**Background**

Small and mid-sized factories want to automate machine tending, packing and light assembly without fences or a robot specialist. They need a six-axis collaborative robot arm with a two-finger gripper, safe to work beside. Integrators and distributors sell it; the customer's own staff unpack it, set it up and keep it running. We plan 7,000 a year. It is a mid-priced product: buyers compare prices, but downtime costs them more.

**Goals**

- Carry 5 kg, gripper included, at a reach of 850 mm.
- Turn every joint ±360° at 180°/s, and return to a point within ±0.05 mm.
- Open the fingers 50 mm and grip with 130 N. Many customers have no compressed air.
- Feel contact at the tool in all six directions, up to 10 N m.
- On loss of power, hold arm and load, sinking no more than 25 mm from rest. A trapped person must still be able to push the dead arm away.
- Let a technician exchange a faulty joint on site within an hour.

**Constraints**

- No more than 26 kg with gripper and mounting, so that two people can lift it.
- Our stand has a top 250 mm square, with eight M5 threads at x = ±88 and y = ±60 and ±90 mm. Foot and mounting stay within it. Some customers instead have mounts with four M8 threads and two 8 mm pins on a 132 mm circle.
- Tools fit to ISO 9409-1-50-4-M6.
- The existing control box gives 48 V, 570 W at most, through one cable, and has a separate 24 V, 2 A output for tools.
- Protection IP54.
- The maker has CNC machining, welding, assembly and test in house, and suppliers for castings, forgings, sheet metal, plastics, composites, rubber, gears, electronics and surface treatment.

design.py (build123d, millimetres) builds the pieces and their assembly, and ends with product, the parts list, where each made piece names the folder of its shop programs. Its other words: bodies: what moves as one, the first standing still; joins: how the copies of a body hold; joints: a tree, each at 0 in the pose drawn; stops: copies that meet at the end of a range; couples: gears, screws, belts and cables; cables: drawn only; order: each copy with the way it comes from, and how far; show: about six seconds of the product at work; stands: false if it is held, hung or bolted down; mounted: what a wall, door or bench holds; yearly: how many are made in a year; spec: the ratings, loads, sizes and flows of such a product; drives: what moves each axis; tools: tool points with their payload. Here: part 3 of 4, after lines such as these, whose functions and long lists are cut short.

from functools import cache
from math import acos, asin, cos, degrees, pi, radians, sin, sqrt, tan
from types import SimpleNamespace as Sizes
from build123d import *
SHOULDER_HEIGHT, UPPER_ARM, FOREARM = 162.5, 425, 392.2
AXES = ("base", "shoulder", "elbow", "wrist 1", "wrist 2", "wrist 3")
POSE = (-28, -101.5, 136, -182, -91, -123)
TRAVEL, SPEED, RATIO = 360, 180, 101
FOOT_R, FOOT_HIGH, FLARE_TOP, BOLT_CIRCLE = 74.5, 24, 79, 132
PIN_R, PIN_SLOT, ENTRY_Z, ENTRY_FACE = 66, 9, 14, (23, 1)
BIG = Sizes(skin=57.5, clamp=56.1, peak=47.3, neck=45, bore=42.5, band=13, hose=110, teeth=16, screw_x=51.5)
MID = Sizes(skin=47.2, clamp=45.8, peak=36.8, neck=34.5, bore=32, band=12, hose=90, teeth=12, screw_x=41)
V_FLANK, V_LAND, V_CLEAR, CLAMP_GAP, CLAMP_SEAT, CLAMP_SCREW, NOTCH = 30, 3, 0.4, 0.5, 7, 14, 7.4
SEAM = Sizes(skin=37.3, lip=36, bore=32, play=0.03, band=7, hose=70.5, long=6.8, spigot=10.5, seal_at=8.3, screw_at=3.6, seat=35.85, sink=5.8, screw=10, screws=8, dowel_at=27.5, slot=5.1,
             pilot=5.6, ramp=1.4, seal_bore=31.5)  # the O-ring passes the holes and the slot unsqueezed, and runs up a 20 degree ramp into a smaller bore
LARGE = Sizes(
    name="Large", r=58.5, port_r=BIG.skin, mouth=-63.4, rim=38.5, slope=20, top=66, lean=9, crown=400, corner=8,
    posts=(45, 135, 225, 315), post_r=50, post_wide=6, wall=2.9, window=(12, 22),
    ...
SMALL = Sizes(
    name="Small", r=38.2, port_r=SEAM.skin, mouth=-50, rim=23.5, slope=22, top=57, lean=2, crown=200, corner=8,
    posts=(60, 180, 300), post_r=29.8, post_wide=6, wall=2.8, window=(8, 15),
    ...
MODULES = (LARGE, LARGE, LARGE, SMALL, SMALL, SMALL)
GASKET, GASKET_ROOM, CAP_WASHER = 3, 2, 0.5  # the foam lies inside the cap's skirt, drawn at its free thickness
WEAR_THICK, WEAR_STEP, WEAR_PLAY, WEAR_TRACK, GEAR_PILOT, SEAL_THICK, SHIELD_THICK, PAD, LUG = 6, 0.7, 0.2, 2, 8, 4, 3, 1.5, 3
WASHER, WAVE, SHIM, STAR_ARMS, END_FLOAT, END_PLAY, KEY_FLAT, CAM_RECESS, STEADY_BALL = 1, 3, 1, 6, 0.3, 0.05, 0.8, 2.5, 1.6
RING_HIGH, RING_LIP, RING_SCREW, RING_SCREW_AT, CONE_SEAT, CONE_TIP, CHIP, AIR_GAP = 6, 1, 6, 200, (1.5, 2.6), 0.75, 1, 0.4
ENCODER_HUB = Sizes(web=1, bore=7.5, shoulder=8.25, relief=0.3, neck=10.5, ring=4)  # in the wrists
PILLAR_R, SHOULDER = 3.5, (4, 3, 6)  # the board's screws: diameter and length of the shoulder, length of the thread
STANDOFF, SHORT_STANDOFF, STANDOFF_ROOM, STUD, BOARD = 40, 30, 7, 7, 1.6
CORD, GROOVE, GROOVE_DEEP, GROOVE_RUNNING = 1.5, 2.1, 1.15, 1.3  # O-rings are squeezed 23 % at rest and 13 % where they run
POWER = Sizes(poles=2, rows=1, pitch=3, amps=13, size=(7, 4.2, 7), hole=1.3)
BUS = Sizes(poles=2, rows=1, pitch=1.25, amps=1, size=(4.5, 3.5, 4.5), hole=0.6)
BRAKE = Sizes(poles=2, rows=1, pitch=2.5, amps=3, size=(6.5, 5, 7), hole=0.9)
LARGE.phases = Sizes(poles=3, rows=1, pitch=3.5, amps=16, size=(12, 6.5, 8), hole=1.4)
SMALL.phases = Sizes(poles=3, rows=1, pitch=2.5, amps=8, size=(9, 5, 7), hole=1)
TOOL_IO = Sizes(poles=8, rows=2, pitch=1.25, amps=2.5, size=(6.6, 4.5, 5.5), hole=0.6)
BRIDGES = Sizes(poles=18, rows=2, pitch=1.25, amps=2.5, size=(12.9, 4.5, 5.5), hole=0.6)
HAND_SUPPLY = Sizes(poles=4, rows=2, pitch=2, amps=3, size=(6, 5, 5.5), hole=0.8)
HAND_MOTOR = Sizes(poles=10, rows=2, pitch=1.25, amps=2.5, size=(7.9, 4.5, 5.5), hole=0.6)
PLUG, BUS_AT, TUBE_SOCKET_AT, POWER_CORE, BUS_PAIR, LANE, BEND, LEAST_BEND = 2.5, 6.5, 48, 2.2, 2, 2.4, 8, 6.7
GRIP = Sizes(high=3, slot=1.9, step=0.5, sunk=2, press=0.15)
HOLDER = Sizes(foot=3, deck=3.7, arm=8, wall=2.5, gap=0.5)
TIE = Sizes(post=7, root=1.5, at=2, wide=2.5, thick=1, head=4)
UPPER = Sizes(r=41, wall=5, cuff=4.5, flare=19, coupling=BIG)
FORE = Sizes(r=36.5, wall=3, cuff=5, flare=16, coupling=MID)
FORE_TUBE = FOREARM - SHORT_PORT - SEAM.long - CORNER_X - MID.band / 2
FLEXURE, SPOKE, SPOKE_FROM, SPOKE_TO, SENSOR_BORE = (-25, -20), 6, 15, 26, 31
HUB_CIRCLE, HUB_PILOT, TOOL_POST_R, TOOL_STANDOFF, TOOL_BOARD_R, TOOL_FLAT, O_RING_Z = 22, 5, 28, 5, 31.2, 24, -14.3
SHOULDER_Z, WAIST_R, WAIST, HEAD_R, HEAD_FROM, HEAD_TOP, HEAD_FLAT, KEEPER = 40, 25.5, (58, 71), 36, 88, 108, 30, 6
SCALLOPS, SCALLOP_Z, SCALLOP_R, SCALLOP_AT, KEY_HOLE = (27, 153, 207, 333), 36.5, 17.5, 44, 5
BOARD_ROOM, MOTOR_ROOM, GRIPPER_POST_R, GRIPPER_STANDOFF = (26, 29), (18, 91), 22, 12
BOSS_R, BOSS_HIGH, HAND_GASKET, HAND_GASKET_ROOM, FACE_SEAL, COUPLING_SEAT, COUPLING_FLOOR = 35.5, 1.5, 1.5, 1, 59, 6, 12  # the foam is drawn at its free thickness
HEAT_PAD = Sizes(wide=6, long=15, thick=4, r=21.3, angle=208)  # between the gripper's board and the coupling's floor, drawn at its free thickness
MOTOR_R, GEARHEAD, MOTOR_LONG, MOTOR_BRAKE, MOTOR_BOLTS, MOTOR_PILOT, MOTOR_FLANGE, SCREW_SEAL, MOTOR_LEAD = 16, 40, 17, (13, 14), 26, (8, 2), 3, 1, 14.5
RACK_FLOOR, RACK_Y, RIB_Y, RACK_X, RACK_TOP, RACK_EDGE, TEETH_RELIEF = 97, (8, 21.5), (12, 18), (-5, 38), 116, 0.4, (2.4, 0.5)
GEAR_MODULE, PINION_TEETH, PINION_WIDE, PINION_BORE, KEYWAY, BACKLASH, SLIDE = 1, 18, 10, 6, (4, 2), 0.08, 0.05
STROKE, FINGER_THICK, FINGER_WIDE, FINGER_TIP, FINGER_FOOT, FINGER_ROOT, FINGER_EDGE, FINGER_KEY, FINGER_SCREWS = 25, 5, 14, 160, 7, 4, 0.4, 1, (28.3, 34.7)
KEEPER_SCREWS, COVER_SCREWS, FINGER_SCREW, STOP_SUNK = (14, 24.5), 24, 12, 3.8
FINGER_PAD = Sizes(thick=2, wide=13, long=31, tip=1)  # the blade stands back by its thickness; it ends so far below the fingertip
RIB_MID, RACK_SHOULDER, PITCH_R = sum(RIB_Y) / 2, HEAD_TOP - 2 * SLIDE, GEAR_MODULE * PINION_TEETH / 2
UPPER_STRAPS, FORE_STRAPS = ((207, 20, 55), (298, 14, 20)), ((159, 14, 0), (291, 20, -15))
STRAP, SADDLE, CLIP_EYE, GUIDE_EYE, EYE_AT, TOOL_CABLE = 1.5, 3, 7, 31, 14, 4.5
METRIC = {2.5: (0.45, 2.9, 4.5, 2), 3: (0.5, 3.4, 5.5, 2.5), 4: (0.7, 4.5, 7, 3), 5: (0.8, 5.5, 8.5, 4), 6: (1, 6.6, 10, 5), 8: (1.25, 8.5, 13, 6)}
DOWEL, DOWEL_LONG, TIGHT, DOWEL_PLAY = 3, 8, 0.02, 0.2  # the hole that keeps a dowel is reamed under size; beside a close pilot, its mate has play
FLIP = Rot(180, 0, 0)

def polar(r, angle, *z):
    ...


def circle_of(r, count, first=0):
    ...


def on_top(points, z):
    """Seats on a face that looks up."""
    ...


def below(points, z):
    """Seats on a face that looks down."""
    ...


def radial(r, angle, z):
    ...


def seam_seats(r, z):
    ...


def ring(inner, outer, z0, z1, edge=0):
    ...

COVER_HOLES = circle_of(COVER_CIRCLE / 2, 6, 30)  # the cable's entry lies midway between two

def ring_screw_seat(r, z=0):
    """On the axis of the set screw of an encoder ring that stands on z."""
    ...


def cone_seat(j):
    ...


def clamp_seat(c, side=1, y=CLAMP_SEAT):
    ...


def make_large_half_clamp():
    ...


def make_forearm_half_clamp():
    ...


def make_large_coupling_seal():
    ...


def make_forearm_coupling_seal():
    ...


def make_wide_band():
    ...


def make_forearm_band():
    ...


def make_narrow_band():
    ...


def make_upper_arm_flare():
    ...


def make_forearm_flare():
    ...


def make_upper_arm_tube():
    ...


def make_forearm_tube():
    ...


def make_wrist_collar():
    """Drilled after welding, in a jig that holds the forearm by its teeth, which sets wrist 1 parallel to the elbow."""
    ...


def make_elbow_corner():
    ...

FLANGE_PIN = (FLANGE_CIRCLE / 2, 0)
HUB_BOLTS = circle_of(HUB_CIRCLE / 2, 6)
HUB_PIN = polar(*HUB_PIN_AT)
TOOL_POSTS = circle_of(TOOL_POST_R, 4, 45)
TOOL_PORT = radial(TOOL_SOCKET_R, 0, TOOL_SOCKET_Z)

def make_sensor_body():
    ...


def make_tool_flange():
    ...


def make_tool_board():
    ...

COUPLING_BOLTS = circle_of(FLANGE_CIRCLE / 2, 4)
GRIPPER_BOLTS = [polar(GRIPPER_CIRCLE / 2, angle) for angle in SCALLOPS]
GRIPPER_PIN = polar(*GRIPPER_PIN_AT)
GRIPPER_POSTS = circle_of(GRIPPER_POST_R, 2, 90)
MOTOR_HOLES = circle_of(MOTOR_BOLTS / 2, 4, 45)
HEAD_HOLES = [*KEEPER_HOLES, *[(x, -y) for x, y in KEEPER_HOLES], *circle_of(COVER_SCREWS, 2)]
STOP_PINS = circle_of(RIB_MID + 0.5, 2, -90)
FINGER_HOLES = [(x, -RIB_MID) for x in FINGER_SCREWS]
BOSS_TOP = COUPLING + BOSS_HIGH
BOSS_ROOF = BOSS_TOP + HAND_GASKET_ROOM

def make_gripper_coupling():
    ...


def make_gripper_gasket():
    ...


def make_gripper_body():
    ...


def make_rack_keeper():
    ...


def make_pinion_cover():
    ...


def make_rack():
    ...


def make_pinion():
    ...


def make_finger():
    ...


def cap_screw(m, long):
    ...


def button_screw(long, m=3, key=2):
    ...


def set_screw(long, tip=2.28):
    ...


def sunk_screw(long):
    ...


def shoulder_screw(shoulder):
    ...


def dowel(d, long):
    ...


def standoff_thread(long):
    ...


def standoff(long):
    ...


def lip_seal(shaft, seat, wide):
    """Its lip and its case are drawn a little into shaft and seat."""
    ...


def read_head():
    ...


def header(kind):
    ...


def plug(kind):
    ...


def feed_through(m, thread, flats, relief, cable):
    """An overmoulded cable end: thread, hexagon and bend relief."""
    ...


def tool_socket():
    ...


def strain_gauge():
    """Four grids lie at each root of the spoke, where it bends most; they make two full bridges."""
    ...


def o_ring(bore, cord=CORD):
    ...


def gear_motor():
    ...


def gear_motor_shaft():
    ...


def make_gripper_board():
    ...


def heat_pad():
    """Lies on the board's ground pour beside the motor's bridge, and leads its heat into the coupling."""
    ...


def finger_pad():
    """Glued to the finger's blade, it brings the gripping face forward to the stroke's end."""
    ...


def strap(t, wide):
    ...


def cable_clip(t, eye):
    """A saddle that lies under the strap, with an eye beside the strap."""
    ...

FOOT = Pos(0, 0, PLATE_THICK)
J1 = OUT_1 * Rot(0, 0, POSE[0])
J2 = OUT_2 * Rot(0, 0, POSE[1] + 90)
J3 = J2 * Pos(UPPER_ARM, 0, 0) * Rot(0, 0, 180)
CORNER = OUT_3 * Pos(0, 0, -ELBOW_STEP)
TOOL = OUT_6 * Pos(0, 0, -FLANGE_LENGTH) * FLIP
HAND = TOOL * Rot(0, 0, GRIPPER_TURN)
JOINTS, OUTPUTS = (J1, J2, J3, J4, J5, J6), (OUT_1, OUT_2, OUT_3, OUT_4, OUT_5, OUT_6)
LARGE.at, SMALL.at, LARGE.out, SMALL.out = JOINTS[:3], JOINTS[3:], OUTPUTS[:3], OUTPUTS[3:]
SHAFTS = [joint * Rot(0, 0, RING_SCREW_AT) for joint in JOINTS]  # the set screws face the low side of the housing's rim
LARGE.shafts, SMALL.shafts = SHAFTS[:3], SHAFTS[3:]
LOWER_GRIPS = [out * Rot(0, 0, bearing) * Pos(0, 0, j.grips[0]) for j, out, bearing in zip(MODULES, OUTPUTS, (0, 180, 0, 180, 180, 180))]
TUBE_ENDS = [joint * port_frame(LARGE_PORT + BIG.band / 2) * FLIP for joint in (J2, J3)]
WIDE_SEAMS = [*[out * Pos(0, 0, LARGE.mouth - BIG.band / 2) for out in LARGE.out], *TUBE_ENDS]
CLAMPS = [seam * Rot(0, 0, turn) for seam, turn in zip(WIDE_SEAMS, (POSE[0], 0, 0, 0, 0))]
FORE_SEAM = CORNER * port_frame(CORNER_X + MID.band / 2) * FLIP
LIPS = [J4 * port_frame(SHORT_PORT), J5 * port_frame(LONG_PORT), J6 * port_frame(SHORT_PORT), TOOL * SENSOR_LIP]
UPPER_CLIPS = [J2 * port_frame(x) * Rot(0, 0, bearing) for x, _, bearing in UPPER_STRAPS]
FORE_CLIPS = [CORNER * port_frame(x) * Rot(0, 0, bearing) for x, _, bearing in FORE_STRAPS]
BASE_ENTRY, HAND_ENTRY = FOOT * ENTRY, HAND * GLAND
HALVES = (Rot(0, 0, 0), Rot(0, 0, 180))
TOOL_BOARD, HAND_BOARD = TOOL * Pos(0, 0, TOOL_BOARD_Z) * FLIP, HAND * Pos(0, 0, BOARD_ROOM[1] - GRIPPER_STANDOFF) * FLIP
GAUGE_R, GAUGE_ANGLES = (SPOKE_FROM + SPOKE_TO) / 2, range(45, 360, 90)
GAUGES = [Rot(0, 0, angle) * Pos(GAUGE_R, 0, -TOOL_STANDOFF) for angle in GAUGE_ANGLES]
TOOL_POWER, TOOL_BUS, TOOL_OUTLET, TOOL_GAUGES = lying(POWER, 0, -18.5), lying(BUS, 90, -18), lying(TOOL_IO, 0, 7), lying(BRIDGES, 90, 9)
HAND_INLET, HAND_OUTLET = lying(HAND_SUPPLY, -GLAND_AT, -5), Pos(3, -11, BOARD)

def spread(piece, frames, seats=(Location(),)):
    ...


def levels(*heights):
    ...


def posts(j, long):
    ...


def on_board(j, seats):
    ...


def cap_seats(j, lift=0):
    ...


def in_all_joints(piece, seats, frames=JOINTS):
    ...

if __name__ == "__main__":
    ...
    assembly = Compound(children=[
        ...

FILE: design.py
        *in_all_joints(set_screw(RING_SCREW, CONE_TIP), lambda j: [cone_seat(j) * Pos(0, 0, RING_SCREW - (CONE_SEAT[1] - CONE_TIP) / 2)], SHAFTS),  # Encoder set screw
        *in_all_joints(set_screw(RING_SCREW), lambda j: [ring_screw_seat(j.clutch_flat + RING_SCREW, j.motor_ring)], SHAFTS),  # Motor ring screw
        *in_all_joints(standoff(STANDOFF), lambda j: posts(j, STANDOFF)),  # Standoff
        *in_all_joints(standoff(SHORT_STANDOFF), lambda j: posts(j, SHORT_STANDOFF)),  # Short standoff
        *in_all_joints(cap_screw(2.5, 6), lambda j: on_top(j.ears, j.shield + PAD + 2)),  # Solenoid screw
        *in_all_joints(shoulder_screw(SHOULDER[1]), lambda j: on_top(j.pillar_xy[::2], j.board_top)),  # Board screw
        *in_all_joints(shoulder_screw(SHOULDER[1] + HOLDER.foot), lambda j: on_top(j.pillar_xy[1::2], j.board_top + HOLDER.foot)),  # Holder screw
        *in_all_joints(read_head(), lambda j: below([j.head], j.board) + on_top([j.head], j.board_top)),  # Encoder read head

        *in_all_joints(header(POWER), lambda j: on_board(j, j.power_seats)),  # Power socket
        *in_all_joints(plug(POWER), lambda j: on_board(j, j.power_seats)),  # Power plug
        *in_all_joints(header(BUS), lambda j: on_board(j, j.bus_seats)),  # Bus socket
        *in_all_joints(plug(BUS), lambda j: on_board(j, j.bus_seats)),  # Bus plug
        *in_all_joints(header(BRAKE), lambda j: on_board(j, j.brake_seats)),  # Brake socket
        *in_all_joints(plug(BRAKE), lambda j: on_board(j, j.brake_seats)),  # Brake plug
        *in_all_joints(ring(1.5, 3, 0, CAP_WASHER), cap_seats),  # Cap washer
        *in_all_joints(button_screw(6), lambda j: cap_seats(j, CAP_WASHER)),  # Cap screw
        *spread(make_large_coupling_seal(), WIDE_SEAMS),  # Large coupling seal
        FORE_SEAM * make_forearm_coupling_seal(),  # Forearm coupling seal-1
        *spread(make_large_half_clamp(), CLAMPS, HALVES),  # Large half clamp
        *spread(make_forearm_half_clamp(), [FORE_SEAM], HALVES),  # Forearm half clamp
        *spread(cap_screw(4, CLAMP_SCREW), CLAMPS, [half * clamp_seat(BIG) for half in HALVES]),  # Clamp screw
        *spread(cap_screw(4, CLAMP_SCREW), [FORE_SEAM], [half * clamp_seat(MID) for half in HALVES]),  # Clamp screw
        *spread(sunk_screw(SEAM.screw), LIPS, seam_seats(SEAM.seat, SEAM.screw_at)),  # Seam screw
        *spread(dowel(DOWEL, DOWEL_LONG), LIPS, [radial(SEAM.dowel_at, 0, SEAM.screw_at)]),  # Seam dowel
        *spread(o_ring(60), LIPS, levels(SEAM.long - SEAM.seal_at)),  # Seam seal
        *spread(make_wide_band(), WIDE_SEAMS),  # Wide band
        FORE_SEAM * make_forearm_band(),  # Forearm band-1
        *spread(make_narrow_band(), LIPS, levels(SEAM.long / 2)),  # Narrow band
        TUBE_ENDS[0] * make_upper_arm_tube(),  # Upper arm tube-1
        *spread(make_upper_arm_flare(), TUBE_ENDS),  # Upper arm flare
        CORNER * make_elbow_corner(),  # Elbow corner-1
        FORE_SEAM * make_forearm_tube(),  # Forearm tube-1
        FORE_SEAM * make_forearm_flare(),  # Forearm flare-1
        FORE_SEAM * Pos(0, 0, -FORE_TUBE) * FLIP * make_wrist_collar(),  # Wrist collar-1
        TOOL * make_sensor_body(),  # Sensor body-1
        TOOL * make_tool_flange(),  # Tool flange-1
        TOOL * Pos(0, 0, O_RING_Z) * o_ring(58, 2),  # Flange seal-1
        TOOL * Pos(*HUB_PIN, FLEXURE[1] - DOWEL_LONG / 2) * dowel(DOWEL, DOWEL_LONG),  # Hub dowel-1
        *spread(button_screw(12, 4, 2.5), [TOOL], below(HUB_BOLTS, FLEXURE[0])),  # Hub screw
        *spread(strain_gauge(), [TOOL_BOARD], GAUGES),  # Strain gauge
        *spread(standoff(TOOL_STANDOFF), [TOOL], below(TOOL_POSTS, FLEXURE[0])),  # Tool standoff
        TOOL_BOARD * make_tool_board(),  # Tool board-1
        *spread(button_screw(5), [TOOL_BOARD], on_top(TOOL_POSTS, BOARD)),  # Tool board screw
        TOOL_BOARD * TOOL_POWER * header(POWER),  # Tool power socket-1
        TOOL_BOARD * TOOL_POWER * plug(POWER),  # Tool power plug-1
        TOOL_BOARD * TOOL_BUS * header(BUS),  # Tool bus socket-1
        TOOL_BOARD * TOOL_BUS * plug(BUS),  # Tool bus plug-1
        TOOL_BOARD * TOOL_OUTLET * header(TOOL_IO),  # Tool board socket-1
        TOOL_BOARD * TOOL_OUTLET * plug(TOOL_IO),  # Tool board plug-1
        TOOL_BOARD * TOOL_GAUGES * header(BRIDGES),  # Gauge socket-1
        TOOL_BOARD * TOOL_GAUGES * plug(BRIDGES),  # Gauge plug-1
        TOOL * TOOL_PORT * tool_socket(),  # Tool connector-1
        HAND * make_gripper_coupling(),  # Gripper coupling-1
        TOOL * Pos(*FLANGE_PIN, -6) * dowel(6, 12),  # Coupling pin-1
        HAND * Pos(0, 0, GROOVE_DEEP / 2) * o_ring(FACE_SEAL),  # Gripper face seal-1
        *spread(cap_screw(6, 14), [HAND], on_top(COUPLING_BOLTS, COUPLING_SEAT)),  # Coupling screw
        HAND_ENTRY * feed_through(10, 3.5, 12, 16, TOOL_CABLE),  # Gripper connector-1
        HAND * Pos(*GRIPPER_PIN, BOSS_TOP - DOWEL_LONG / 2) * dowel(DOWEL, DOWEL_LONG),  # Gripper dowel-1
        HAND * Pos(0, 0, BOSS_ROOF - HAND_GASKET) * make_gripper_gasket(),  # Gripper gasket-1
        HAND * make_gripper_body(),  # Gripper body-1
        *spread(cap_screw(5, 30), [HAND], on_top(GRIPPER_BOLTS, SCALLOP_Z)),  # Gripper screw
        HAND * gear_motor(),  # Gripper motor-1
        HAND * gear_motor_shaft(),  # Gripper motor shaft-1
        HAND * Pos(0, 0, RACK_FLOOR) * FLIP * lip_seal(PINION_BORE / 2, MOTOR_PILOT[0], SEAL_THICK),  # Gripper shaft seal-1
        *spread(ring(1.5, 2.85, 0, SCREW_SEAL), [HAND], on_top(MOTOR_HOLES, MOTOR_ROOM[1] + MOTOR_FLANGE)),  # Gripper sealing washer
        *spread(button_screw(8), [HAND], on_top(MOTOR_HOLES, MOTOR_ROOM[1] + MOTOR_FLANGE + SCREW_SEAL)),  # Gripper motor screw
        *spread(standoff(GRIPPER_STANDOFF), [HAND], below(GRIPPER_POSTS, BOARD_ROOM[1])),  # Gripper standoff
        HAND_BOARD * make_gripper_board(),  # Gripper board-1
        *spread(button_screw(6), [HAND_BOARD], on_top(GRIPPER_POSTS, BOARD)),  # Gripper board screw
        HAND_BOARD * heat_pad(),  # Gripper thermal pad-1
        HAND_BOARD * HAND_INLET * header(HAND_SUPPLY),  # Gripper socket-1
        HAND_BOARD * HAND_INLET * plug(HAND_SUPPLY),  # Gripper plug-1
        HAND_BOARD * HAND_OUTLET * header(HAND_MOTOR),  # Gripper motor socket-1
        HAND_BOARD * HAND_OUTLET * plug(HAND_MOTOR),  # Gripper motor plug-1
        HAND * Pos(0, 0, RACK_FLOOR + 0.5) * make_pinion(),  # Pinion-1
        *spread(dowel(DOWEL, 6), [HAND], on_top(STOP_PINS, RACK_FLOOR - STOP_SUNK)),  # Stop pin
        *spread(make_rack(), [HAND], HALVES),  # Rack
        *spread(make_rack_keeper(), [HAND], HALVES),  # Rack keeper
        HAND * make_pinion_cover(),  # Pinion cover-1
        *spread(cap_screw(3, 8), [HAND], on_top(HEAD_HOLES, HEAD_TOP + KEEPER - 3.2)),  # Keeper screw
        *spread(finger_pad(), [HAND], HALVES),  # Finger pad
        *spread(make_finger(), [HAND], HALVES),  # Finger
        *spread(cap_screw(3, FINGER_SCREW), [HAND * half for half in HALVES], on_top(FINGER_HOLES, RACK_TOP + FINGER_FOOT)),  # Finger screw
        UPPER_CLIPS[0] * strap(UPPER, UPPER_STRAPS[0][1]),  # Upper wide strap-1
        UPPER_CLIPS[1] * strap(UPPER, UPPER_STRAPS[1][1]),  # Upper narrow strap-1
        FORE_CLIPS[0] * strap(FORE, FORE_STRAPS[0][1]),  # Forearm narrow strap-1
        FORE_CLIPS[1] * strap(FORE, FORE_STRAPS[1][1]),  # Forearm wide strap-1
        *spread(cable_clip(UPPER, CLIP_EYE), UPPER_CLIPS),  # Upper cable clip
        FORE_CLIPS[0] * cable_clip(FORE, GUIDE_EYE),  # Cable guide-1
        FORE_CLIPS[1] * cable_clip(FORE, CLIP_EYE),  # Forearm cable clip-1
    ])


# ---------------------------------------------------------------- pieces

GREY, BLUE, BRIGHT, BLACK = "#75726f paint", "#9cc3e0 plastic", "aluminium", "#19191b anodised aluminium"
WROUGHT, STRONG, DIE_CAST, SAND_CAST = "aluminium 6061-T6", "aluminium 7075-T6", "aluminium A380", "aluminium A356"


def made(name, material, finish):
    return {name: {"folder": name.lower().replace(" ", "_"), "material": material, "finish": finish}}


def unit(name, material, finish, grams, **more):
    return {"bought": name, "material": material, "finish": finish, "grams": grams, **more}


def point(frame, *p):
    return [round(v, 4) for v in (frame * Pos(*p)).position]


def threads(m, points, start, end, male=False, pitch=None):
    return [{"male": male, "d": m, "pitch": pitch or METRIC[m][0], "from": [x, y, start], "to": [x, y, end]} for x, y in points]


def standoff_unit(long):
    return unit(f"hexagon standoff M3 x {long}, male-female", "steel", "zinc steel", round(0.16 * long + 0.2, 1),
                threads=threads(3, [(0, 0)], 0, -STUD, True) + threads(3, [(0, 0)], long, long - standoff_thread(long)))


def shoulder_unit(shoulder):
    d, _, thread = SHOULDER
    return unit(f"shoulder screw {d} h8 x {shoulder}, M3 x {thread}", "steel", "steel", round(0.1 * shoulder + 1.1, 1), threads=threads(3, [(0, 0)], -shoulder, -shoulder - thread, True))


def connector(name, kind, entry="top"):
    text, grams = f"keyed connector, {kind.poles} poles, pitch {kind.pitch}, {kind.amps} A", round(0.002 * kind.size[0] * kind.size[1] * kind.size[2], 1)
    return {f"{name} socket": unit(f"{text}, {entry}-entry board header, tails 2.8", "PBT-GF30 V0", "black plastic", grams),
            f"{name} plug": unit(f"{text}, cable plug", "PBT-GF30 V0", "white plastic", grams)}


def ring_thread(j, seat):
    return [{"male": False, "d": 3, "pitch": METRIC[3][0], "from": point(ring_screw_seat(j.ring_r), 0, 0, 0), "to": point(ring_screw_seat(seat - 0.25), 0, 0, 0)}]


def module_pieces(j):
    big, n = j is LARGE, j.name
    pick = lambda large, small: large if big else small
    gear = f"sealed strain wave reducer with crossed roller bearing, hollow hat type, high-torque series, size {pick(25, 14)}, 100:1"
    motor = f"frameless servo motor {2 * j.stator_r:g} x {j.stack[1] - j.stack[0]}, 48 V {j.watts} W, {pick(1.9, 0.4)} N m rated, {pick(2.9, 1.4)} N m peak"
    coil = f"pull solenoid 24 V {pick(3, 2)} W with spring-extended hardened pin {j.pin}, stroke {j.stroke}"
    poles = f"32 pole pairs of {pick(1.5, 1.28)}"
    steady = f"shielded ball bearing {pick(6702, 6701)}-2Z, {j.steady[0]} x {j.steady[1]} x {j.steady[2]}"
    d = j.bearing[0]
    return {
        **made(f"{n} cap", "PP", BLUE), **made(f"{n} cap gasket", "foam", "black rubber"), **made(f"{n} output flange", STRONG, BRIGHT), **made(f"{n} cable tube", WROUGHT, BLACK),
        **made(f"{n} motor shaft", "alloy steel 42CrMo4", "steel"), **made(f"{n} motor shield", DIE_CAST, BRIGHT), **made(f"{n} brake star", "steel C45", "blackened steel"),
        **made(f"{n} drive board", "FR4", "green plastic"), **made(f"{n} wear ring", WROUGHT, BLACK), **made(f"{n} friction washer", "phosphor bronze", "phosphor bronze"),
        **made(f"{n} tube liner", "PTFE", "white plastic"), **made(f"{n} cable holder", "PA6-GF30", "black plastic"), **made(f"{n} cable grip", "rubber NBR", "black rubber"),
        **connector(n, j.phases),
        f"{n} flexspline": unit(gear, "steel", "steel", pick(150, 50)),
        f"{n} outer race": unit(gear, "steel", "steel", pick(500, 150)),
        f"{n} circular spline": unit(gear, "steel", "steel", pick(490, 150), threads=threads(j.thread, circle_of(*j.out_bolts), j.gear_face, j.gear_face + 2.5 * j.thread)),
        f"{n} wave generator": unit(gear, "steel", "steel", pick(140, 28)),
        f"{n} stator": unit(motor, "steel", "copper", pick(785, 135)),
        f"{n} rotor": unit(motor, "steel", "blackened steel", pick(275, 48)),
        f"{n} bearing inner ring": {"bought": pick("BEARING 6805", "BEARING 6803")},
        f"{n} bearing outer ring": {"bought": pick("BEARING 6805", "BEARING 6803")},
        f"{n} bearing shim": unit(f"precision shim ring {j.shim_bore} x {j.bearing[1]}, picked to 0.1 to 0.7 in steps of 0.05", "steel", "steel", pick(0.4, 0.2)),
        f"{n} tube bearing inner ring": unit(steady, "steel", "steel", pick(1.4, 1.2)),
        f"{n} tube bearing outer ring": unit(steady, "steel", "steel", pick(2.2, 1.9)),
        f"{n} cable tie": unit(f"cable tie {TIE.wide} x 100", "PA6", "white plastic", pick(0.14, 0.13), flexible=True),
        f"{n} motor seal": unit(f"shaft seal {d} x {2 * j.seal_r:g} x {SEAL_THICK}", "rubber NBR", "black rubber", pick(4, 2)),
        f"{n} gear seal": unit(f"shaft seal {2 * j.nose_r:g} x {2 * j.nose_r + 6:g} x {j.nose_seal}", "rubber NBR", "black rubber", pick(2, 1)),
        f"{n} output seal": {"bought": f"ORING {j.seal_bore:g}x{CORD}"},
        f"{n} grommet": unit(f"slit cable grommet {j.lead + 0.3:g} x {j.lead + 2:g}", "rubber NBR", "black rubber", pick(0.12, 0.08)),
        f"{n} wave spring": unit(f"crest-to-crest wave spring {d} x {2 * j.washer_r - 1:g}, 5 turns of {pick(0.45, 0.4)} strip, free height {pick(4.45, 5.1)}, {pick(377, 97)} N at {WAVE}",
                                 "spring steel", "steel", pick(7.2, 2.8)),
        f"{n} clutch shim": unit(f"shim rings DIN 988 {d} x {2 * j.washer_r:g}, picked to {pick('0.75 to 1.5', '0.65 to 1.7')} in steps of 0.05", "steel", "steel", pick(3.7, 1.7)),
        f"{n} circlip": unit(f"circlip DIN 471 {d} x {j.clip[1]}", "spring steel", "blackened steel", pick(2, 1), flexible=True),
        f"{n} gear circlip": unit(f"circlip DIN 471 {2 * j.cam_r:g} x {j.clip[1]}", "spring steel", "blackened steel", pick(2, 1), flexible=True),
        f"{n} pin bush": unit(f"oiled sintered bronze bush {j.pin} x {j.pin_bush} x {LUG}", "sintered bronze", "phosphor bronze", pick(0.5, 0.25)),
        f"{n} brake solenoid": unit(coil, "steel", "zinc steel", pick(20, 8)),
        f"{n} brake pin": unit(coil, "steel", "steel", pick(4, 1.5)),
        f"{n} motor encoder ring": unit(f"magnetic encoder ring {pick(d, 2 * ENCODER_HUB.neck):g} x {2 * j.ring_r:g} x {pick(RING_HIGH, ENCODER_HUB.ring)}, {poles}", "steel", "dark grey plastic",
                                        pick(22, 10), **pick({"threads": ring_thread(j, j.shaft_r)}, {})),
        f"{n} output encoder ring": unit(f"absolute magnetic encoder ring {2 * j.tube_r:g} x {2 * j.ring_r:g} x {RING_HIGH}, {poles}", "steel", "dark grey plastic", pick(34, 22),
                                         threads=ring_thread(j, j.tube_r))}


# Screws and standoffs are pre-coated with threadlocker, which their names don't say
STANDARD = {"Base cover screw": "ISO7380 M3x6", "Base pin": "ISO2338 8x20", "Base bolt": "ISO4762 M8x25", "Large gear screw": "ISO4762 M4x30",
            "Small gear screw": "ISO4762 M3x20", "Large flange screw": "ISO4762 M4x14", "Small flange screw": "ISO4762 M3x12", "Flange dowel": "ISO2338 3x8",
            "Solenoid screw": "ISO4762 M2.5x6", "Cap screw": "ISO7380 M3x6", "Clamp screw": "ISO4762 M4x14", "Seam dowel": "ISO2338 3x8", "Gear dowel": "ISO2338 3x8",
            "Motor ring screw": "ISO4026 M3x6", "Hub dowel": "ISO2338 3x8", "Hub screw": "ISO7380 M4x12", "Tool board screw": "ISO7380 M3x5", "Coupling pin": "ISO2338 6x12", "Coupling screw": "ISO4762 M6x14",
            "Gripper dowel": "ISO2338 3x8", "Gripper screw": "ISO4762 M5x30", "Gripper motor screw": "ISO7380 M3x8", "Gripper board screw": "ISO7380 M3x6",
            "Stop pin": "ISO2338 3x6", "Keeper screw": "ISO4762 M3x8", "Finger screw": "ISO4762 M3x12"}
GEAR_MOTOR = "planetary gear motor 32 mm, flat brushless 24 V 30 W with Hall sensors and brake, three stages 111:1, 80 rpm free, 3.6 N m at 1.8 A, 5 N m at 2.5 A"
PIECES = {
    **made("Adapter plate", WROUGHT, BRIGHT), **made("Base", WROUGHT, BRIGHT), **made("Base cover", "aluminium 5052-H32", BRIGHT),
    **made("Large housing", DIE_CAST, GREY), **made("Wrist housing", DIE_CAST, GREY), **made("Long wrist housing", DIE_CAST, GREY), **made("Elbow corner", SAND_CAST, GREY),
    **module_pieces(LARGE), **module_pieces(SMALL),
    **made("Large half clamp", STRONG, BRIGHT), **made("Forearm half clamp", STRONG, BRIGHT),
    **made("Large coupling seal", "rubber NBR", "black rubber"), **made("Forearm coupling seal", "rubber NBR", "black rubber"),
    **made("Wide band", "rubber NBR", "black rubber"), **made("Forearm band", "rubber NBR", "black rubber"), **made("Narrow band", "rubber NBR", "black rubber"),
    **made("Upper arm tube", WROUGHT, BRIGHT), **made("Forearm tube", WROUGHT, BRIGHT), **made("Upper arm flare", WROUGHT, BRIGHT), **made("Forearm flare", WROUGHT, BRIGHT),
    **made("Wrist collar", WROUGHT, BRIGHT), **made("Sensor body", STRONG, BRIGHT), **made("Tool flange", STRONG, BRIGHT), **made("Tool board", "FR4", "green plastic"),
    **made("Gripper coupling", WROUGHT, BLACK), **made("Gripper body", WROUGHT, BLACK), **made("Rack keeper", WROUGHT, BLACK), **made("Pinion cover", WROUGHT, BLACK),
    **made("Encoder hub", "stainless steel 303", "steel"), **made("Gripper gasket", "foam", "black rubber"),
    **made("Rack", "stainless steel 420", "steel"), **made("Pinion", "stainless steel 420", "steel"), **made("Finger", WROUGHT, BRIGHT), **made("Gripper board", "FR4", "green plastic"),
    **{name: {"bought": size, "finish": "steel"} for name, size in STANDARD.items()}, "Flange seal": {"bought": "ORING 58x2"},
    "Base seal": {"bought": "ORING 101x1.5"}, "Seam seal": {"bought": "ORING 60x1.5"}, "Gripper face seal": {"bought": f"ORING {FACE_SEAL}x{CORD}"},
    "Standoff": standoff_unit(STANDOFF), "Short standoff": standoff_unit(SHORT_STANDOFF), "Tool standoff": standoff_unit(TOOL_STANDOFF), "Gripper standoff": standoff_unit(GRIPPER_STANDOFF),
    "Encoder set screw": unit("cone point socket set screw ISO 4027 M3 x 6", "steel", "blackened steel", 0.25, threads=threads(3, [(0, 0)], 0, -RING_SCREW, True)),
    "Seam screw": unit("countersunk screw ISO 14581 M3 x 10", "steel", "steel", 0.6, threads=threads(3, [(0, 0)], -1.7, -SEAM.screw, True)),
    "Board screw": shoulder_unit(SHOULDER[1]), "Holder screw": shoulder_unit(SHOULDER[1] + HOLDER.foot),
    "Gripper shaft seal": unit(f"shaft seal {PINION_BORE} x {2 * MOTOR_PILOT[0]} x {SEAL_THICK}", "rubber NBR", "black rubber", 1),
    "Gripper sealing washer": unit(f"bonded washer M3, 3 x 5.7 x {SCREW_SEAL}, stainless ring with a watertight NBR lip", "steel", "steel", 0.1),
    "Cap washer": unit(f"nylon washer 3 x 6 x {CAP_WASHER}, watertight on its screw", "PA6", "white plastic", 0.012),
    # The large joints take the type for 1.5 poles, with tracks at r 11.7 and 15.3; the wrists that for 1.28, with tracks at r 9.4 and 13. Both have one package
    "Encoder read head": unit("off-axis magnetic encoder sensor iC-MU150 or iC-MU, 5 V, 19 bit", "bakelite", "black plastic", 0.1),
    **connector("Power", POWER), **connector("Bus", BUS), **connector("Brake", BRAKE), **connector("Tool power", POWER, "side"), **connector("Tool bus", BUS, "side"),
    **connector("Tool board", TOOL_IO, "side"), **connector("Gauge", BRIDGES, "side"), **connector("Gripper", HAND_SUPPLY, "side"), **connector("Gripper motor", HAND_MOTOR),
    "Base connector": unit("overmoulded cable gland connector M16 with O-ring, 48 V 16 A with bus pair", "PA6", "black plastic", 22, threads=threads(16, [(0, 0)], 0, -8, True, 1.5)),
    "Gripper connector": unit("overmoulded cable gland connector M10 with O-ring, 24 V 2 A with bus pair", "PA6", "black plastic", 4, threads=threads(10, [(0, 0)], 0, -3.5, True, 1)),
    "Tool connector": unit("panel socket M10 x 1 for an 8-pole sensor plug, with O-ring and dust cap", "brass", "steel", 6, threads=threads(10, [(0, 0)], 0, -4.5, True, 1)),
    "Strain gauge": unit("foil strain gauge, eight grids in two full bridges, 350 ohm", "PET", "#b5722a plastic", 0.05),
    "Gripper motor": unit(GEAR_MOTOR, "steel", "steel", 320, threads=threads(3, MOTOR_HOLES, MOTOR_ROOM[1], MOTOR_ROOM[1] - 6)),
    "Gripper thermal pad": unit(f"soft thermal pad {HEAT_PAD.long} x {HEAT_PAD.wide} x {HEAT_PAD.thick}, 5 W/mK, self-adhesive", "silicone", "grey rubber", 1.1),
    "Gripper motor shaft": unit(GEAR_MOTOR, "steel", "steel", 6),
    "Finger pad": unit(f"oil-resistant rubber pad {FINGER_PAD.long} x {FINGER_PAD.wide} x {FINGER_PAD.thick}, 60 Shore A", "rubber NBR", "black rubber", 1),
    **{f"{arm} {kind} strap": unit(f"hook-and-loop strap {wide} wide", "fabric", "black fabric", 5) for arm in ("Upper", "Forearm") for kind, wide in (("wide", 20), ("narrow", 14))},
    "Upper cable clip": unit("strap-on cable saddle for 82 mm tube", "PA6", "white plastic", 4),
    "Forearm cable clip": unit("strap-on cable saddle for 73 mm tube", "PA6", "white plastic", 4),
    "Cable guide": unit("strap-on cable guide eye for 73 mm tube", "PA6", "white plastic", 10)}


# ---------------------------------------------------------------- bodies, joins and joints

def copies(name, count, first=1):
    return [f"{name}-{first + k}" for k in range(count)]


def own(k, kind, count=1):
    """The copies of a piece of its size that joint k holds."""
    return copies(f"{MODULES[k].name} {kind}", count, k % 3 * count + 1)


def shared(k, name, large, small):
    """The copies that joint k holds of a piece which both sizes use."""
    counts = [large] * 3 + [small] * 3
    return copies(name, counts[k], sum(counts[:k]) + 1)


def module_copies(k):
    j = MODULES[k]
    single = ("cap", "cap gasket", "output flange", "cable tube", "motor shaft", "motor shield", "brake star", "drive board", "wear ring", "flexspline", "outer race", "circular spline",
              "wave generator", "stator", "rotor", "motor seal", "gear seal", "grommet", "wave spring", "brake solenoid", "brake pin", "motor encoder ring", "output encoder ring",
              "output seal", "gear circlip", "pin bush", "clutch shim", "bearing shim", "tube liner", "cable holder", "cable tie")
    sockets, plugs = ([*own(k, half), *shared(k, f"Power {half}", 2, 2), *shared(k, f"Bus {half}", 2, 2), f"Brake {half}-{k + 1}"] for half in ("socket", "plug"))
    return Sizes(**{kind.replace(" ", "_"): own(k, kind)[0] for kind in single},
                 housing=(*copies("Large housing", 3), "Wrist housing-1", "Long wrist housing-1", "Wrist housing-2")[k], dowel=f"Flange dowel-{k + 1}", gear_dowel=f"Gear dowel-{k + 1}",
                 ring_screw=f"Encoder set screw-{k + 1}", motor_ring_screw=f"Motor ring screw-{k + 1}",
                 inner=own(k, "bearing inner ring", 2), outer=own(k, "bearing outer ring", 2), washers=own(k, "friction washer", 2), clips=own(k, "circlip", 2),
                 steady=[*own(k, "tube bearing inner ring"), *own(k, "tube bearing outer ring")], hubs=shared(k, "Encoder hub", 0, 1), grips=copies(f"{j.name} cable grip", 6)[k % 3::3],
                 gear_screws=own(k, "gear screw", j.brim_bolts[1]), flange_screws=own(k, "flange screw", j.out_bolts[1]),
                 sockets=sockets, plugs=plugs, heads=shared(k, "Encoder read head", 2, 2), board_screws=shared(k, "Board screw", 2, 2), holder_screws=shared(k, "Holder screw", 2, 2),
                 standoffs=shared(k, "Standoff", 2, 3) + shared(k, "Short standoff", 2, 0), coil_screws=shared(k, "Solenoid screw", 2, 2),
                 cap_washers=shared(k, "Cap washer", 4, 3), cap_screws=shared(k, "Cap screw", 4, 3))


def toward(frame, *d):
    return [round(v, 6) for v in ((frame * Pos(*d)).position - frame.position).normalized()]


def clamp_set(n):
    """Half clamps, screws, seal and band of the nth clamped seam; the sixth is the forearm's."""
    halves = copies("Large half clamp", 2, 2 * n - 1) if n < 6 else copies("Forearm half clamp", 2)
    return [*halves, *copies("Clamp screw", 2, 2 * n - 1), *((f"Large coupling seal-{n}", f"Wide band-{n}") if n < 6 else ("Forearm coupling seal-1", "Forearm band-1"))]


def seam_set(n):
    return [*copies("Seam screw", SEAM.screws, SEAM.screws * (n - 1) + 1), f"Seam dowel-{n}", f"Seam seal-{n}", f"Narrow band-{n}"]


PARTS = [module_copies(k) for k in range(6)]
LINKS = ("base", "shoulder link", "upper arm", "forearm", "wrist 1 link", "wrist 2 link", "tool")
CARRIER, DRIVEN = [LINKS[i] for i in (1, 2, 2, 3, 4, 5)], [LINKS[i] for i in (0, 1, 3, 4, 5, 6)]  # the links that hold each joint's housing and its output
SENSE = (1, 1, 1, -1, -1, -1)
TOOL_LEADS, HAND_LEADS = ("Tool power", "Tool bus", "Tool board", "Gauge"), ("Gripper", "Gripper motor")
STRAPS = (("Upper wide strap-1", "Upper cable clip-1", "Upper arm tube-1"), ("Upper narrow strap-1", "Upper cable clip-2", "Upper arm tube-1"),
          ("Forearm narrow strap-1", "Cable guide-1", "Forearm tube-1"), ("Forearm wide strap-1", "Forearm cable clip-1", "Forearm tube-1"))
BODIES = {
    "base": ["Adapter plate-1", "Base-1", *clamp_set(1)],
    "shoulder link": clamp_set(2),
    "upper arm": ["Upper arm tube-1", *copies("Upper arm flare", 2), *clamp_set(4), *clamp_set(5), *STRAPS[0][:2], *STRAPS[1][:2]],
    "forearm": ["Elbow corner-1", "Forearm flare-1", "Forearm tube-1", "Wrist collar-1", *clamp_set(3), *clamp_set(6), *seam_set(1), *STRAPS[2][:2], *STRAPS[3][:2]],
    "wrist 1 link": seam_set(2),
    "wrist 2 link": seam_set(3),
    "tool": [*seam_set(4), *[f"{lead} {half}-1" for lead in TOOL_LEADS + HAND_LEADS for half in ("socket", "plug")], *[copy for name, count in (
        ("Sensor body", 1), ("Tool flange", 1), ("Flange seal", 1), ("Hub dowel", 1), ("Hub screw", 6), ("Strain gauge", 4), ("Tool standoff", 4), ("Tool board", 1), ("Tool board screw", 4),
        ("Tool connector", 1), ("Gripper coupling", 1), ("Coupling pin", 1), ("Coupling screw", 4), ("Gripper connector", 1),
        ("Gripper dowel", 1), ("Gripper body", 1), ("Gripper screw", 4), ("Gripper motor", 1), ("Gripper motor screw", 4), ("Gripper standoff", 2), ("Gripper board", 1),
        ("Gripper face seal", 1), ("Gripper gasket", 1), ("Gripper shaft seal", 1), ("Gripper sealing washer", 4), ("Gripper thermal pad", 1),
        ("Gripper board screw", 2), ("Stop pin", 2), ("Rack keeper", 2), ("Pinion cover", 1), ("Keeper screw", 6)) for copy in copies(name, count)]],
    "pinion": ["Pinion-1", "Gripper motor shaft-1"],
    **{f"finger {n}": [f"Rack-{n}", f"Finger-{n}", f"Finger pad-{n}", *copies("Finger screw", 2, 2 * n - 1)] for n in (1, 2)}}
JOINS = [
    *[[pin, "Adapter plate-1", "press"] for pin in copies("Base pin", 2)],
    *[[end, "Upper arm tube-1", "weld"] for end in copies("Upper arm flare", 2)], *[[end, "Forearm tube-1", "weld"] for end in ("Forearm flare-1", "Wrist collar-1")],  # TIG, in a turning jig
    *[[f"Narrow band-{n + 1}", lip, "press"] for n, lip in enumerate((*[p.housing for p in PARTS[3:]], "Sensor body-1"))],  # held by their own stretch
    ["Hub dowel-1", "Tool flange-1", "press"], ["Coupling pin-1", "Gripper coupling-1", "press"], ["Gripper dowel-1", "Gripper coupling-1", "press"],
    *[[gauge, "Sensor body-1", "glue"] for gauge in copies("Strain gauge", 4)], ["Gripper thermal pad-1", "Gripper board-1", "glue"],
    *[join for leads, board in ((TOOL_LEADS, "Tool board-1"), (HAND_LEADS, "Gripper board-1")) for lead in leads
      for join in ([f"{lead} socket-1", board, "solder"], [f"{lead} plug-1", f"{lead} socket-1", "press"])],  # the plugs latch and come out by hand
    *[[pin, "Gripper body-1", "press"] for pin in copies("Stop pin", 2)], ["Pinion-1", "Gripper motor shaft-1", "glue"], *[[f"Finger pad-{n}", f"Finger-{n}", "glue"] for n in (1, 2)], ["Gripper shaft seal-1", "Gripper body-1", "press"],
    *[[band, held, "tie"] for band, *both in STRAPS for held in both]]  # closed by hook and loop
for n, flanges in enumerate((("Base-1", PARTS[0].output_flange), (PARTS[0].housing, PARTS[1].output_flange), ("Elbow corner-1", PARTS[2].output_flange),
                             (PARTS[1].housing, "Upper arm flare-1"), (PARTS[2].housing, "Upper arm flare-2"), ("Elbow corner-1", "Forearm flare-1")), 1):
    JOINS += [[half, flange, "clamp"] for half in clamp_set(n)[:2] for flange in flanges]

# Slip clutches: the wave spring presses two keyed bronze washers onto the star. They run in torque limiter grease, friction 0.16 (0.12 to 0.19 from one to the next).
#   Each is run in and set on a torque rig by the shims under its upper circlip, which take up the scatter of friction, spring and stack.
#   Large joints: 2 x 0.16 x 377 N x 15.2 mm x 101 = 185 N m, set within 2 % (260 N/mm; 312 to 507 N by the shims; solid 0.25 beyond the thickest).
#     With 7 % of drift in the friction and 0.05 of wear that is 162 to 202: 1.5 times the shoulder's 108 at full reach, and under the reducer's 204.
#   Wrists: 2 x 0.16 x 97 N x 10.4 mm x 101 = 32.6 N m (46 N/mm; 81 to 129 N); 29 to 35.6 in service, between the peak of 28 and the reducer's 36.
MOTIONS, INNER_MOTIONS, COUPLES, DRIVES, STOPS = [], [], [], [], []

for k, (axis, j, frame, p) in enumerate(zip(AXES, MODULES, JOINTS, PARTS)):
    BODIES[CARRIER[k]] += [p.housing, p.cap, p.cap_gasket, p.motor_shield, p.grommet, p.drive_board, p.wear_ring, p.flexspline, p.outer_race, p.stator, p.motor_seal, p.brake_solenoid,
                           p.pin_bush, p.gear_dowel, *p.outer, *p.gear_screws, *p.sockets, *p.plugs, *p.heads, *p.standoffs, *p.board_screws, *p.coil_screws, *p.cap_washers, *p.cap_screws,
                           p.cable_holder, p.grips[0], p.cable_tie, *p.holder_screws, p.bearing_shim]
    BODIES[DRIVEN[k]] += [p.circular_spline, p.output_flange, p.cable_tube, p.gear_seal, p.output_seal, p.output_encoder_ring, p.ring_screw, p.dowel, *p.flange_screws,
                          p.steady[0], p.tube_liner, p.grips[1]]
    BODIES[f"{axis} rotor"] = [p.motor_shaft, p.rotor, p.wave_generator, p.gear_circlip, p.wave_spring, p.motor_encoder_ring, p.motor_ring_screw, *p.inner, *p.washers, *p.clips,
                               p.clutch_shim, p.steady[1], *p.hubs]
    BODIES[f"{axis} brake star"], BODIES[f"{axis} brake pin"] = [p.brake_star], [p.brake_pin]
    JOINS += [[p.stator, p.housing, "glue"], [p.rotor, p.motor_shaft, "glue"], [p.cable_tube, p.output_flange, "glue"],
              [p.outer[0], p.housing, "glue"],  # a weak retainer against creep, from which the rotor presses out; the rear bearing slides in the shield as far as its shim
              *[[inner, p.motor_shaft, "press"] for inner in p.inner], [p.pin_bush, p.motor_shield, "press"],
              [p.steady[1], p.hubs[0] if p.hubs else p.motor_shaft, "press"], *[[p.motor_encoder_ring, hub, "glue"] for hub in p.hubs],
              [p.grips[0], p.cable_holder, "press"], [p.grips[1], p.cable_tube, "press"], [p.cable_tie, p.motor_shield, "tie"],
              [p.motor_seal, p.housing, "press"], [p.gear_seal, p.output_flange, "press"],
              [p.wear_ring, p.housing, "glue"],  # a weak retainer, 2 MPa: 230 and 96 N m against the seal's drag of about 2; a puller draws the ring to renew it
              [p.gear_dowel, p.housing, "press"], [p.dowel, p.output_flange, "press"], *[[part, p.drive_board, "solder"] for part in p.sockets + p.heads],
              [p.cap_gasket, p.housing, "glue"],  # self-adhesive, and peeled off to renew it
              [p.grommet, p.motor_shield, "press"],  # buttoned in by its lips
              *[[clip, p.motor_shaft, "snap"] for clip in (*p.clips, p.gear_circlip)],
              *[[a, b, "press"] for a, b in zip(p.plugs, p.sockets)]]  # the plugs latch and come out by hand
    MOTIONS.append({"name": axis, "type": "hinge", "on": LINKS[k], "moves": LINKS[k + 1], "at": point(frame, 0, 0, (j.race + j.brim) / 2), "axis": toward(frame, 0, 0, SENSE[k]),
                    "range": [-TRAVEL - POSE[k], TRAVEL - POSE[k]]})  # each module's own travel; the controller keeps the arm off the table and the elbow within about 160 degrees
    INNER_MOTIONS += [{"name": f"{axis} rotor", "type": "hinge", "on": CARRIER[k], "moves": f"{axis} rotor", "at": point(frame, 0, 0, 0), "axis": toward(frame, 0, 0, SENSE[k])},
                      {"name": f"{axis} slip clutch", "type": "hinge", "on": f"{axis} rotor", "moves": f"{axis} brake star", "at": point(frame, 0, 0, j.pin_z), "axis": toward(frame, 0, 0, 1),
                       "holds_by": [p.washers[1], p.brake_star]},
                      {"name": f"{axis} brake", "type": "slide", "on": CARRIER[k], "moves": f"{axis} brake pin", "at": point(frame, 0, j.coil_y, j.pin_z), "axis": toward(frame, 0, -1, 0),
                       "range": [0, j.stroke], "holds_by": [p.brake_solenoid, p.brake_pin]}]  # the coil holds the pin back; without current its spring drives it between the star's arms
    STOPS += [{"joint": f"{axis} brake", "at": end, "between": [p.brake_pin, p.brake_solenoid]} for end in (0, j.stroke)]
    COUPLES.append({"follows": f"{axis} rotor", "drive": axis, "ratio": RATIO if CARRIER[k] == LINKS[k] else -RATIO, "between": [p.wave_generator, p.circular_spline], "unit": True})  # through the flexspline
    DRIVES.append({"joint": axis, "by": [p.stator, p.rotor], "rated": j.rated, "peak": j.peak, "speed": SPEED, "brake": True})

GRIP_TURN = degrees(STROKE / PITCH_R)
MOTIONS.append({"name": "grip", "type": "hinge", "on": "tool", "moves": "pinion", "at": point(HAND, 0, 0, MOTOR_ROOM[1]), "axis": toward(HAND, 0, 0, -1), "range": [0, GRIP_TURN]})
# The racks run greased on hard anodised ways. 130 N at the fingertips takes 3.6 N m at a friction of 0.15, and 5 N m at 0.3.
DRIVES.append({"joint": "grip", "by": ["Gripper motor-1", "Gripper motor shaft-1"], "rated": 3.6, "peak": 5, "speed": 480, "brake": True})
for n, half in enumerate(HALVES, 1):
    MOTIONS.append({"name": f"finger {n}", "type": "slide", "on": "tool", "moves": f"finger {n}", "at": point(HAND * half, 0, -RIB_MID, (RACK_FLOOR + HEAD_TOP) / 2),
                    "axis": toward(HAND * half, -1, 0, 0), "range": [0, STROKE]})
    COUPLES.append({"follows": f"finger {n}", "drive": "grip", "ratio": STROKE / GRIP_TURN, "between": [f"Rack-{n}", "Pinion-1"]})
    STOPS += [{"joint": f"finger {n}", "at": end, "between": [f"Rack-{n}", f"Stop pin-{n}"]} for end in (0, STROKE)]


# ---------------------------------------------------------------- order of assembly

def put(what, frame, way, travel):
    return {"put": [what] if isinstance(what, str) else list(what), "from": toward(frame, *((0, 0, way) if isinstance(way, int) else way)), "travel": travel}


def hook(what, frame, *moves):
    """A way in of several straight moves, listed from the piece's place outward."""
    return {"put": [what], "path": [point(Rot(*frame.orientation), *move) for move in moves]}


def group(name, first, *steps):
    return {"group": name, "steps": [{"put": [first]}, *steps]}


def dress_spigot(n):
    *_, pin, seal, _ = seam_set(n)
    return [put(pin, LIPS[n - 1], (1, 0, 0), 12), put(seal, LIPS[n - 1], -1, 10)]


def build_module(k):
    axis, f, p = AXES[k], JOINTS[k], PARTS[k]
    brake = (p.clips[0], p.washers[0], p.brake_star, p.washers[1], p.wave_spring, p.clutch_shim, p.clips[1])
    steady, motor_ring = put(p.steady, f, 1, 25), f"@{axis} encoder hub" if p.hubs else p.motor_encoder_ring
    return [
        group(f"{axis} rotor", p.motor_shaft, put(p.rotor, f, -1, 90), put([p.inner[0], p.outer[0]], f, -1, 50), put([p.inner[1], p.outer[1]], f, 1, 40), *([] if p.hubs else [steady])),
        *[group(f"{axis} encoder hub", hub, steady, put(p.motor_encoder_ring, f, 1, 10)) for hub in p.hubs],
        group(f"{axis} shield", p.motor_shield, put(p.pin_bush, f, (0, 1, 0), 35),
              put([p.brake_solenoid, p.brake_pin], f, (0, 1, 0), 40), put(p.coil_screws, f, 1, 25), put(p.grommet, f, 1, 30)),  # the pin in its bush lines the solenoid up
        group(f"{axis} output", p.output_flange, put(p.dowel, f, 1, 15), put(p.gear_seal, f, 1, 15), put(p.output_seal, f, 1, 15), put(p.cable_tube, f, 1, 25)),
        group(f"{axis} board", p.drive_board, put([*p.sockets, p.heads[1]], f, 1, 10), put(p.heads[0], f, -1, 10)),
        group(f"{axis} module", p.housing, put(p.gear_dowel, f, -1, 55), put(p.stator, f, 1, 90), put(f"@{axis} rotor", f, 1, 130),
              put(p.bearing_shim, f, 1, 45), put(f"@{axis} shield", f, 1, 60), put(p.standoffs, f, 1, 60),
              put(p.motor_seal, f, -1, 40), put([p.flexspline, p.outer_race, p.circular_spline], f, -1, 50), put(p.gear_screws, f, -1, 55),
              put(p.wave_generator, f, -1, 25), put(p.gear_circlip, f, -1, 20),
              put(f"@{axis} output", f, -1, 125), put(p.flange_screws, f, -1, 30), put(p.wear_ring, f, -1, 20), *(dress_spigot(k - 1) if MODULES[k] is SMALL else []),
              *[put(part, f, 1, 45) for part in (*brake, motor_ring)], put(p.motor_ring_screw, SHAFTS[k], (1, 0, 0), 50),
              put(f"@{axis} board", f, 1, 45), put(p.board_screws, f, 1, 35), put(p.output_encoder_ring, f, 1, 30), put(p.ring_screw, SHAFTS[k], (1, 0, 0), 50),
              put(p.tube_liner, f, 1, 125), put(p.cable_holder, f, 1, 30), put(p.holder_screws, f, 1, 35),
              put(p.grips[0], f, 1, 15), put(p.grips[1], f, -1, 15), put(p.plugs, f, 1, 30))]


def plug_in(lead, seat):
    """Pushes a plug into a side-entry socket."""
    return hook(f"{lead} plug-1", seat, (0, 0, 5.5), (0, 15, 0))


def stretch_on(band):
    return {"put": [band], "in_place": "opened"}  # a closed ring, parked on the housing beforehand and rolled over the seam


def couple(n, frame, arrival):
    """Both links lie in a cradle while the half clamps go on."""
    first, second, screw_1, screw_2, seal, band = clamp_set(n)
    return [{**arrival, "put": [seal]}, arrival, put(first, frame, (0, 1, 0), 80), put(second, frame, (0, -1, 0), 80),
            put(screw_1, frame, (0, 1, 0), 45), put(screw_2, frame, (0, -1, 0), 45), stretch_on(band)]


def close_seam(n):
    *screws, _, _, band = seam_set(n)
    return [*[put(screw, LIPS[n - 1] * seat, 1, 15) for screw, seat in zip(screws, seam_seats(SEAM.seat, SEAM.screw_at))], stretch_on(band)]


ORDER = [
    *[step for k in range(6) for step in build_module(k)],
    group("foot", "Base-1", put("Base connector-1", BASE_ENTRY, 1, 15), put("Base seal-1", FOOT, -1, 10), put("Base cover-1", FOOT, -1, 10),
          put(copies("Base cover screw", len(COVER_HOLES)), FOOT, -1, 15)),
    group("upper arm tube", "Upper arm tube-1", *[put(end, frame, 1, 15) for end, frame in zip(copies("Upper arm flare", 2), TUBE_ENDS)]),
    group("forearm tube", "Forearm tube-1", put("Forearm flare-1", FORE_SEAM, 1, 15), put("Wrist collar-1", FORE_SEAM, -1, 15), *dress_spigot(1)),
    group("tool board", "Tool board-1", put([f"{lead} socket-1" for lead in TOOL_LEADS], TOOL, -1, 10)),
    group("sensor", "Tool flange-1", put("Flange seal-1", TOOL, -1, 15), put("Hub dowel-1", TOOL, -1, 12), put("Sensor body-1", TOOL, -1, 20), put(copies("Hub screw", 6), TOOL, -1, 45),
          put(copies("Strain gauge", 4), TOOL, -1, 30), put(copies("Tool standoff", 4), TOOL, -1, 40), put("Tool connector-1", TOOL, (1, 0, 0), 12), put("@tool board", TOOL, -1, 30),
          put(copies("Tool board screw", 4), TOOL, -1, 30), *[plug_in(lead, TOOL_BOARD * seat) for lead, seat in zip(TOOL_LEADS, (TOOL_POWER, TOOL_BUS, TOOL_OUTLET, TOOL_GAUGES))]),
    group("coupling", "Gripper coupling-1", put("Coupling pin-1", HAND, -1, 12), put("Gripper dowel-1", HAND, 1, 12), put("Gripper connector-1", HAND_ENTRY, 1, 10),
          put("Gripper face seal-1", HAND, -1, 10)),
    group("gripper board", "Gripper board-1", put([f"{lead} socket-1" for lead in HAND_LEADS], HAND, -1, 10), put("Gripper thermal pad-1", HAND, -1, 10)),
    group("gripper", "Gripper body-1", put(copies("Stop pin", 2), HAND, 1, 25), put(["Gripper motor-1", "Gripper motor shaft-1"], HAND, -1, 100),
          put(copies("Gripper sealing washer", 4), HAND, 1, 20), put(copies("Gripper motor screw", 4), HAND, 1, 30), put("Gripper gasket-1", HAND, -1, 10),
          put("Gripper shaft seal-1", HAND, 1, 20),  # before the shaft's key, which is drawn in one with the shaft
          put("Pinion-1", HAND, 1, 20), put(copies("Gripper standoff", 2), HAND, -1, 35), put("@gripper board", HAND, -1, 20), put(copies("Gripper board screw", 2), HAND, -1, 25),
          put("Gripper motor plug-1", HAND, -1, 15), plug_in("Gripper", HAND_BOARD * HAND_INLET)),
    *[group(f"finger {n}", f"Finger-{n}", put(f"Finger pad-{n}", HAND * half, (-1, 0, 0), 15)) for n, half in enumerate(HALVES, 1)],
    {"put": ["Adapter plate-1"]}, put(copies("Base pin", 2), FOOT, 1, 20), put("@foot", FOOT, 1, 20), put(copies("Base bolt", 4), FOOT, 1, 110),
    *couple(1, CLAMPS[0], put("@base module", J1, 1, 20)),
    *couple(2, CLAMPS[1], put("@shoulder module", J2, 1, 30)),
    *couple(4, CLAMPS[3], put("@upper arm tube", J2, (1, 0, 0), 20)),
    *couple(5, CLAMPS[4], put("@elbow module", J2, (1, 0, 0), 20)),
    *couple(3, CLAMPS[2], put("Elbow corner-1", J3, -1, 20)),
    *couple(6, FORE_SEAM, put("@forearm tube", CORNER, (1, 0, 0), 20)),
    *[step for n, name in enumerate(("@wrist 1 module", "@wrist 2 module", "@wrist 3 module", "@sensor"), 1) for step in (put(name, LIPS[n - 1], -1, 20), *close_seam(n))],
    *[{"put": [p.cable_tie], "in_place": "tied"} for p in PARTS],
    *[put(part, frame, 1, 60) for frame, p in zip(JOINTS, PARTS) for part in (p.cap_gasket, p.cap, p.cap_washers, p.cap_screws)],
    put("@coupling", HAND, 1, 15), put(copies("Coupling screw", 4), HAND, 1, 30), put("@gripper", HAND, 1, 15),
    *[hook(screw, HAND, (0, 0, 31), (x, y, 0)) for screw, (x, y) in zip(copies("Gripper screw", 4), GRIPPER_BOLTS)],
    put(copies("Rack", 2), HAND, 1, 20), put([*copies("Rack keeper", 2), "Pinion cover-1"], HAND, 1, 15), put(copies("Keeper screw", 6), HAND, 1, 20),
    put("@finger 1", HAND, 1, 10), put("@finger 2", HAND, 1, 10), put(copies("Finger screw", 4), HAND, 1, 55),
    *[step for (band, clip, _), frame in zip(STRAPS, UPPER_CLIPS + FORE_CLIPS) for step in (put(clip, frame, (1, 0, 0), 10), {"put": [band], "in_place": "wound"})]]


# ---------------------------------------------------------------- cables

RISE, FALL, OUTWARD, INWARD = (0, 0, 1), (0, 0, -1), (1, 0, 0), (-1, 0, 0)


def way(body, frame, *stations):
    return [[body, point(frame, *at), toward(frame, *heading)] for at, heading in stations]


def backward(stations):
    return [[body, at, [-v for v in heading]] for body, at, heading in stations[::-1]]


def arch(start, end, z):
    """Up from start, over, and down to end; a wide arch has a flat top, to clear the cap."""
    start, end = Vector(*start, z), Vector(*end, z)
    half, across = (end - start).length / 2, (end - start).normalized()
    tops = [start + across * BEND, end - across * BEND] if half > BEND + 2 else [start + across * half]
    return [(start, RISE), *[(top + Vector(0, 0, (tops[0] - start).length), across) for top in tops], (end, FALL)]


def plug_top(j, kind):
    return j.board_top + kind.size[2] + PLUG


def into_plug(kind, seat, x=0):
    return way("tool", seat, ((x, 0, kind.size[2] + PLUG), FALL))


# The harness: each wire's connector, its place across the sockets, and its lane in the cable tubes
WIRES = (Sizes(d=POWER_CORE, colour="red", kind=POWER, pole=-POWER.pitch / 2, lane=-LANE), Sizes(d=POWER_CORE, colour="black", kind=POWER, pole=POWER.pitch / 2, lane=0),
         Sizes(d=BUS_PAIR, colour="white", kind=BUS, pole=BUS_AT, lane=LANE))


def through_port(k, wire):
    """From the board's port-side plug, down past the shield's tie post and out through the window."""
    j, y = MODULES[k], wire.pole
    return way(CARRIER[k], JOINTS[k], *arch((j.port_socket, y), (j.riser, y), plug_top(j, wire.kind)), ((j.riser, wire.lane, j.shield + TIE.post), FALL),
               ((j.riser, wire.lane, BEND), FALL), ((j.riser + BEND, wire.lane, 0), OUTWARD))


def through_shaft(k, wire):
    """From the board's middle plug through the cable tube. The wires twist only between its two grips, where they have 3 of slack; a full turn takes 1.2."""
    j, start = MODULES[k], JOINTS[k] * Rot(0, 0, TUBE_SOCKET_AT)
    twist, top, mouth = (start.inverse() * LOWER_GRIPS[k]).orientation.Z, plug_top(j, wire.kind), j.grips[1] + GRIP.high
    socket, entry = Vector(j.tube_socket, wire.pole, mouth + LEAST_BEND), Vector(0, wire.lane, mouth + LEAST_BEND)
    across, first_bend = (entry - socket).normalized(), min(socket.Z - top, (entry - socket).length - LEAST_BEND - 1)
    return [*way(CARRIER[k], start, ((j.tube_socket, wire.pole, top), RISE), (socket + across * first_bend, across), (entry - across * LEAST_BEND, across),
                 ((0, wire.lane, mouth), FALL), ((0, wire.lane, j.grips[1]), FALL), (polar(wire.lane, 90 + twist / 2, -10), FALL)),
            *way(DRIVEN[k], LOWER_GRIPS[k], ((0, wire.lane, GRIP.high), FALL), ((0, wire.lane, 0), FALL))]


def harness(wire):
    """The seven runs from the base to the tool board."""
    y = wire.lane
    inlet = way("base", FOOT, ((8 - FOOT_R, y, ENTRY_Z), OUTWARD), ((-40, y, ENTRY_Z), OUTWARD), ((0, y, ENTRY_Z + 40), RISE))
    half_turn = way("upper arm", J2, ((UPPER_ARM / 2, 0, 2 * y), OUTWARD))
    corner = way("forearm", CORNER, ((0, y, 45), FALL), ((45, y, 0), OUTWARD))
    board = into_plug(BUS, TOOL_BOARD * TOOL_BUS) if wire.kind is BUS else into_plug(POWER, TOOL_BOARD * TOOL_POWER, -wire.pole)
    return [inlet + backward(through_shaft(0, wire)), through_port(0, wire) + backward(through_shaft(1, wire)), through_port(1, wire) + half_turn + backward(through_port(2, wire)),
            through_shaft(2, wire) + corner + backward(through_port(3, wire)), through_shaft(3, wire) + backward(through_port(4, wire)),
            through_shaft(4, wire) + backward(through_port(5, wire)), through_shaft(5, wire) + board]


def joint_leads(k):
    j, body, frame, leads = MODULES[k], CARRIER[k], JOINTS[k], []
    riser = j.flat + j.core
    for pole in (-1, 0, 1):
        hole, y = Vector(*j.lead_hole) + Vector(polar((j.lead - j.core) / 2, 120 * pole)), j.motor_socket[1] + pole * j.phases.pitch
        leads.append({"d": j.core, "finish": "#d9772b rubber", "through": way(
            body, frame, ((hole.X, hole.Y, j.stack[1] + j.end_turns), RISE), ((hole.X, hole.Y, j.shield + 1), RISE), ((riser, y, j.board_top + 1), RISE),
            *arch((riser, y), (j.motor_socket[0], y), plug_top(j, j.phases)))})
    brake = way(body, frame, ((*j.brake_lead, j.shield + PAD + j.coil[2]), RISE), *arch(j.brake_lead, j.brake_socket, plug_top(j, BRAKE)))
    return [*leads, {"d": 1.5, "finish": "blue rubber", "through": brake}]


def gauge_lead(angle):
    """Along the flexure under the tool board, and round the board's flat to the gauges' plug."""
    x, y = polar(GAUGE_R, angle)
    side, low, high = (1 if x > 0 else -1), -TOOL_STANDOFF / 2, TOOL_GAUGES.position.Z
    lane, turn = side * (4.5 if y > 0 else 1.5), (high - low) / 2
    past = [] if y > 0 else [((side * 18, 0, low), (0, 1, 0)), ((side * 12, 12, low), (-side, 1, 0))]
    return way("tool", TOOL_BOARD, ((x, y, 0.7 - TOOL_STANDOFF), (-side * y, side * x, 0)), *past, ((lane, TOOL_FLAT - 1, low), (0, 1, 0)),
               ((lane, TOOL_FLAT - 1 + turn, low + turn), RISE), ((lane, TOOL_FLAT - 1, high), (0, -1, 0))) + into_plug(BRIDGES, TOOL_BOARD * TOOL_GAUGES, -lane)


def eye(body, frame, r, heading):
    return way(body, frame, *[((r, 0, EYE_AT + step * heading), (0, 0, heading)) for step in (-7, 7)])
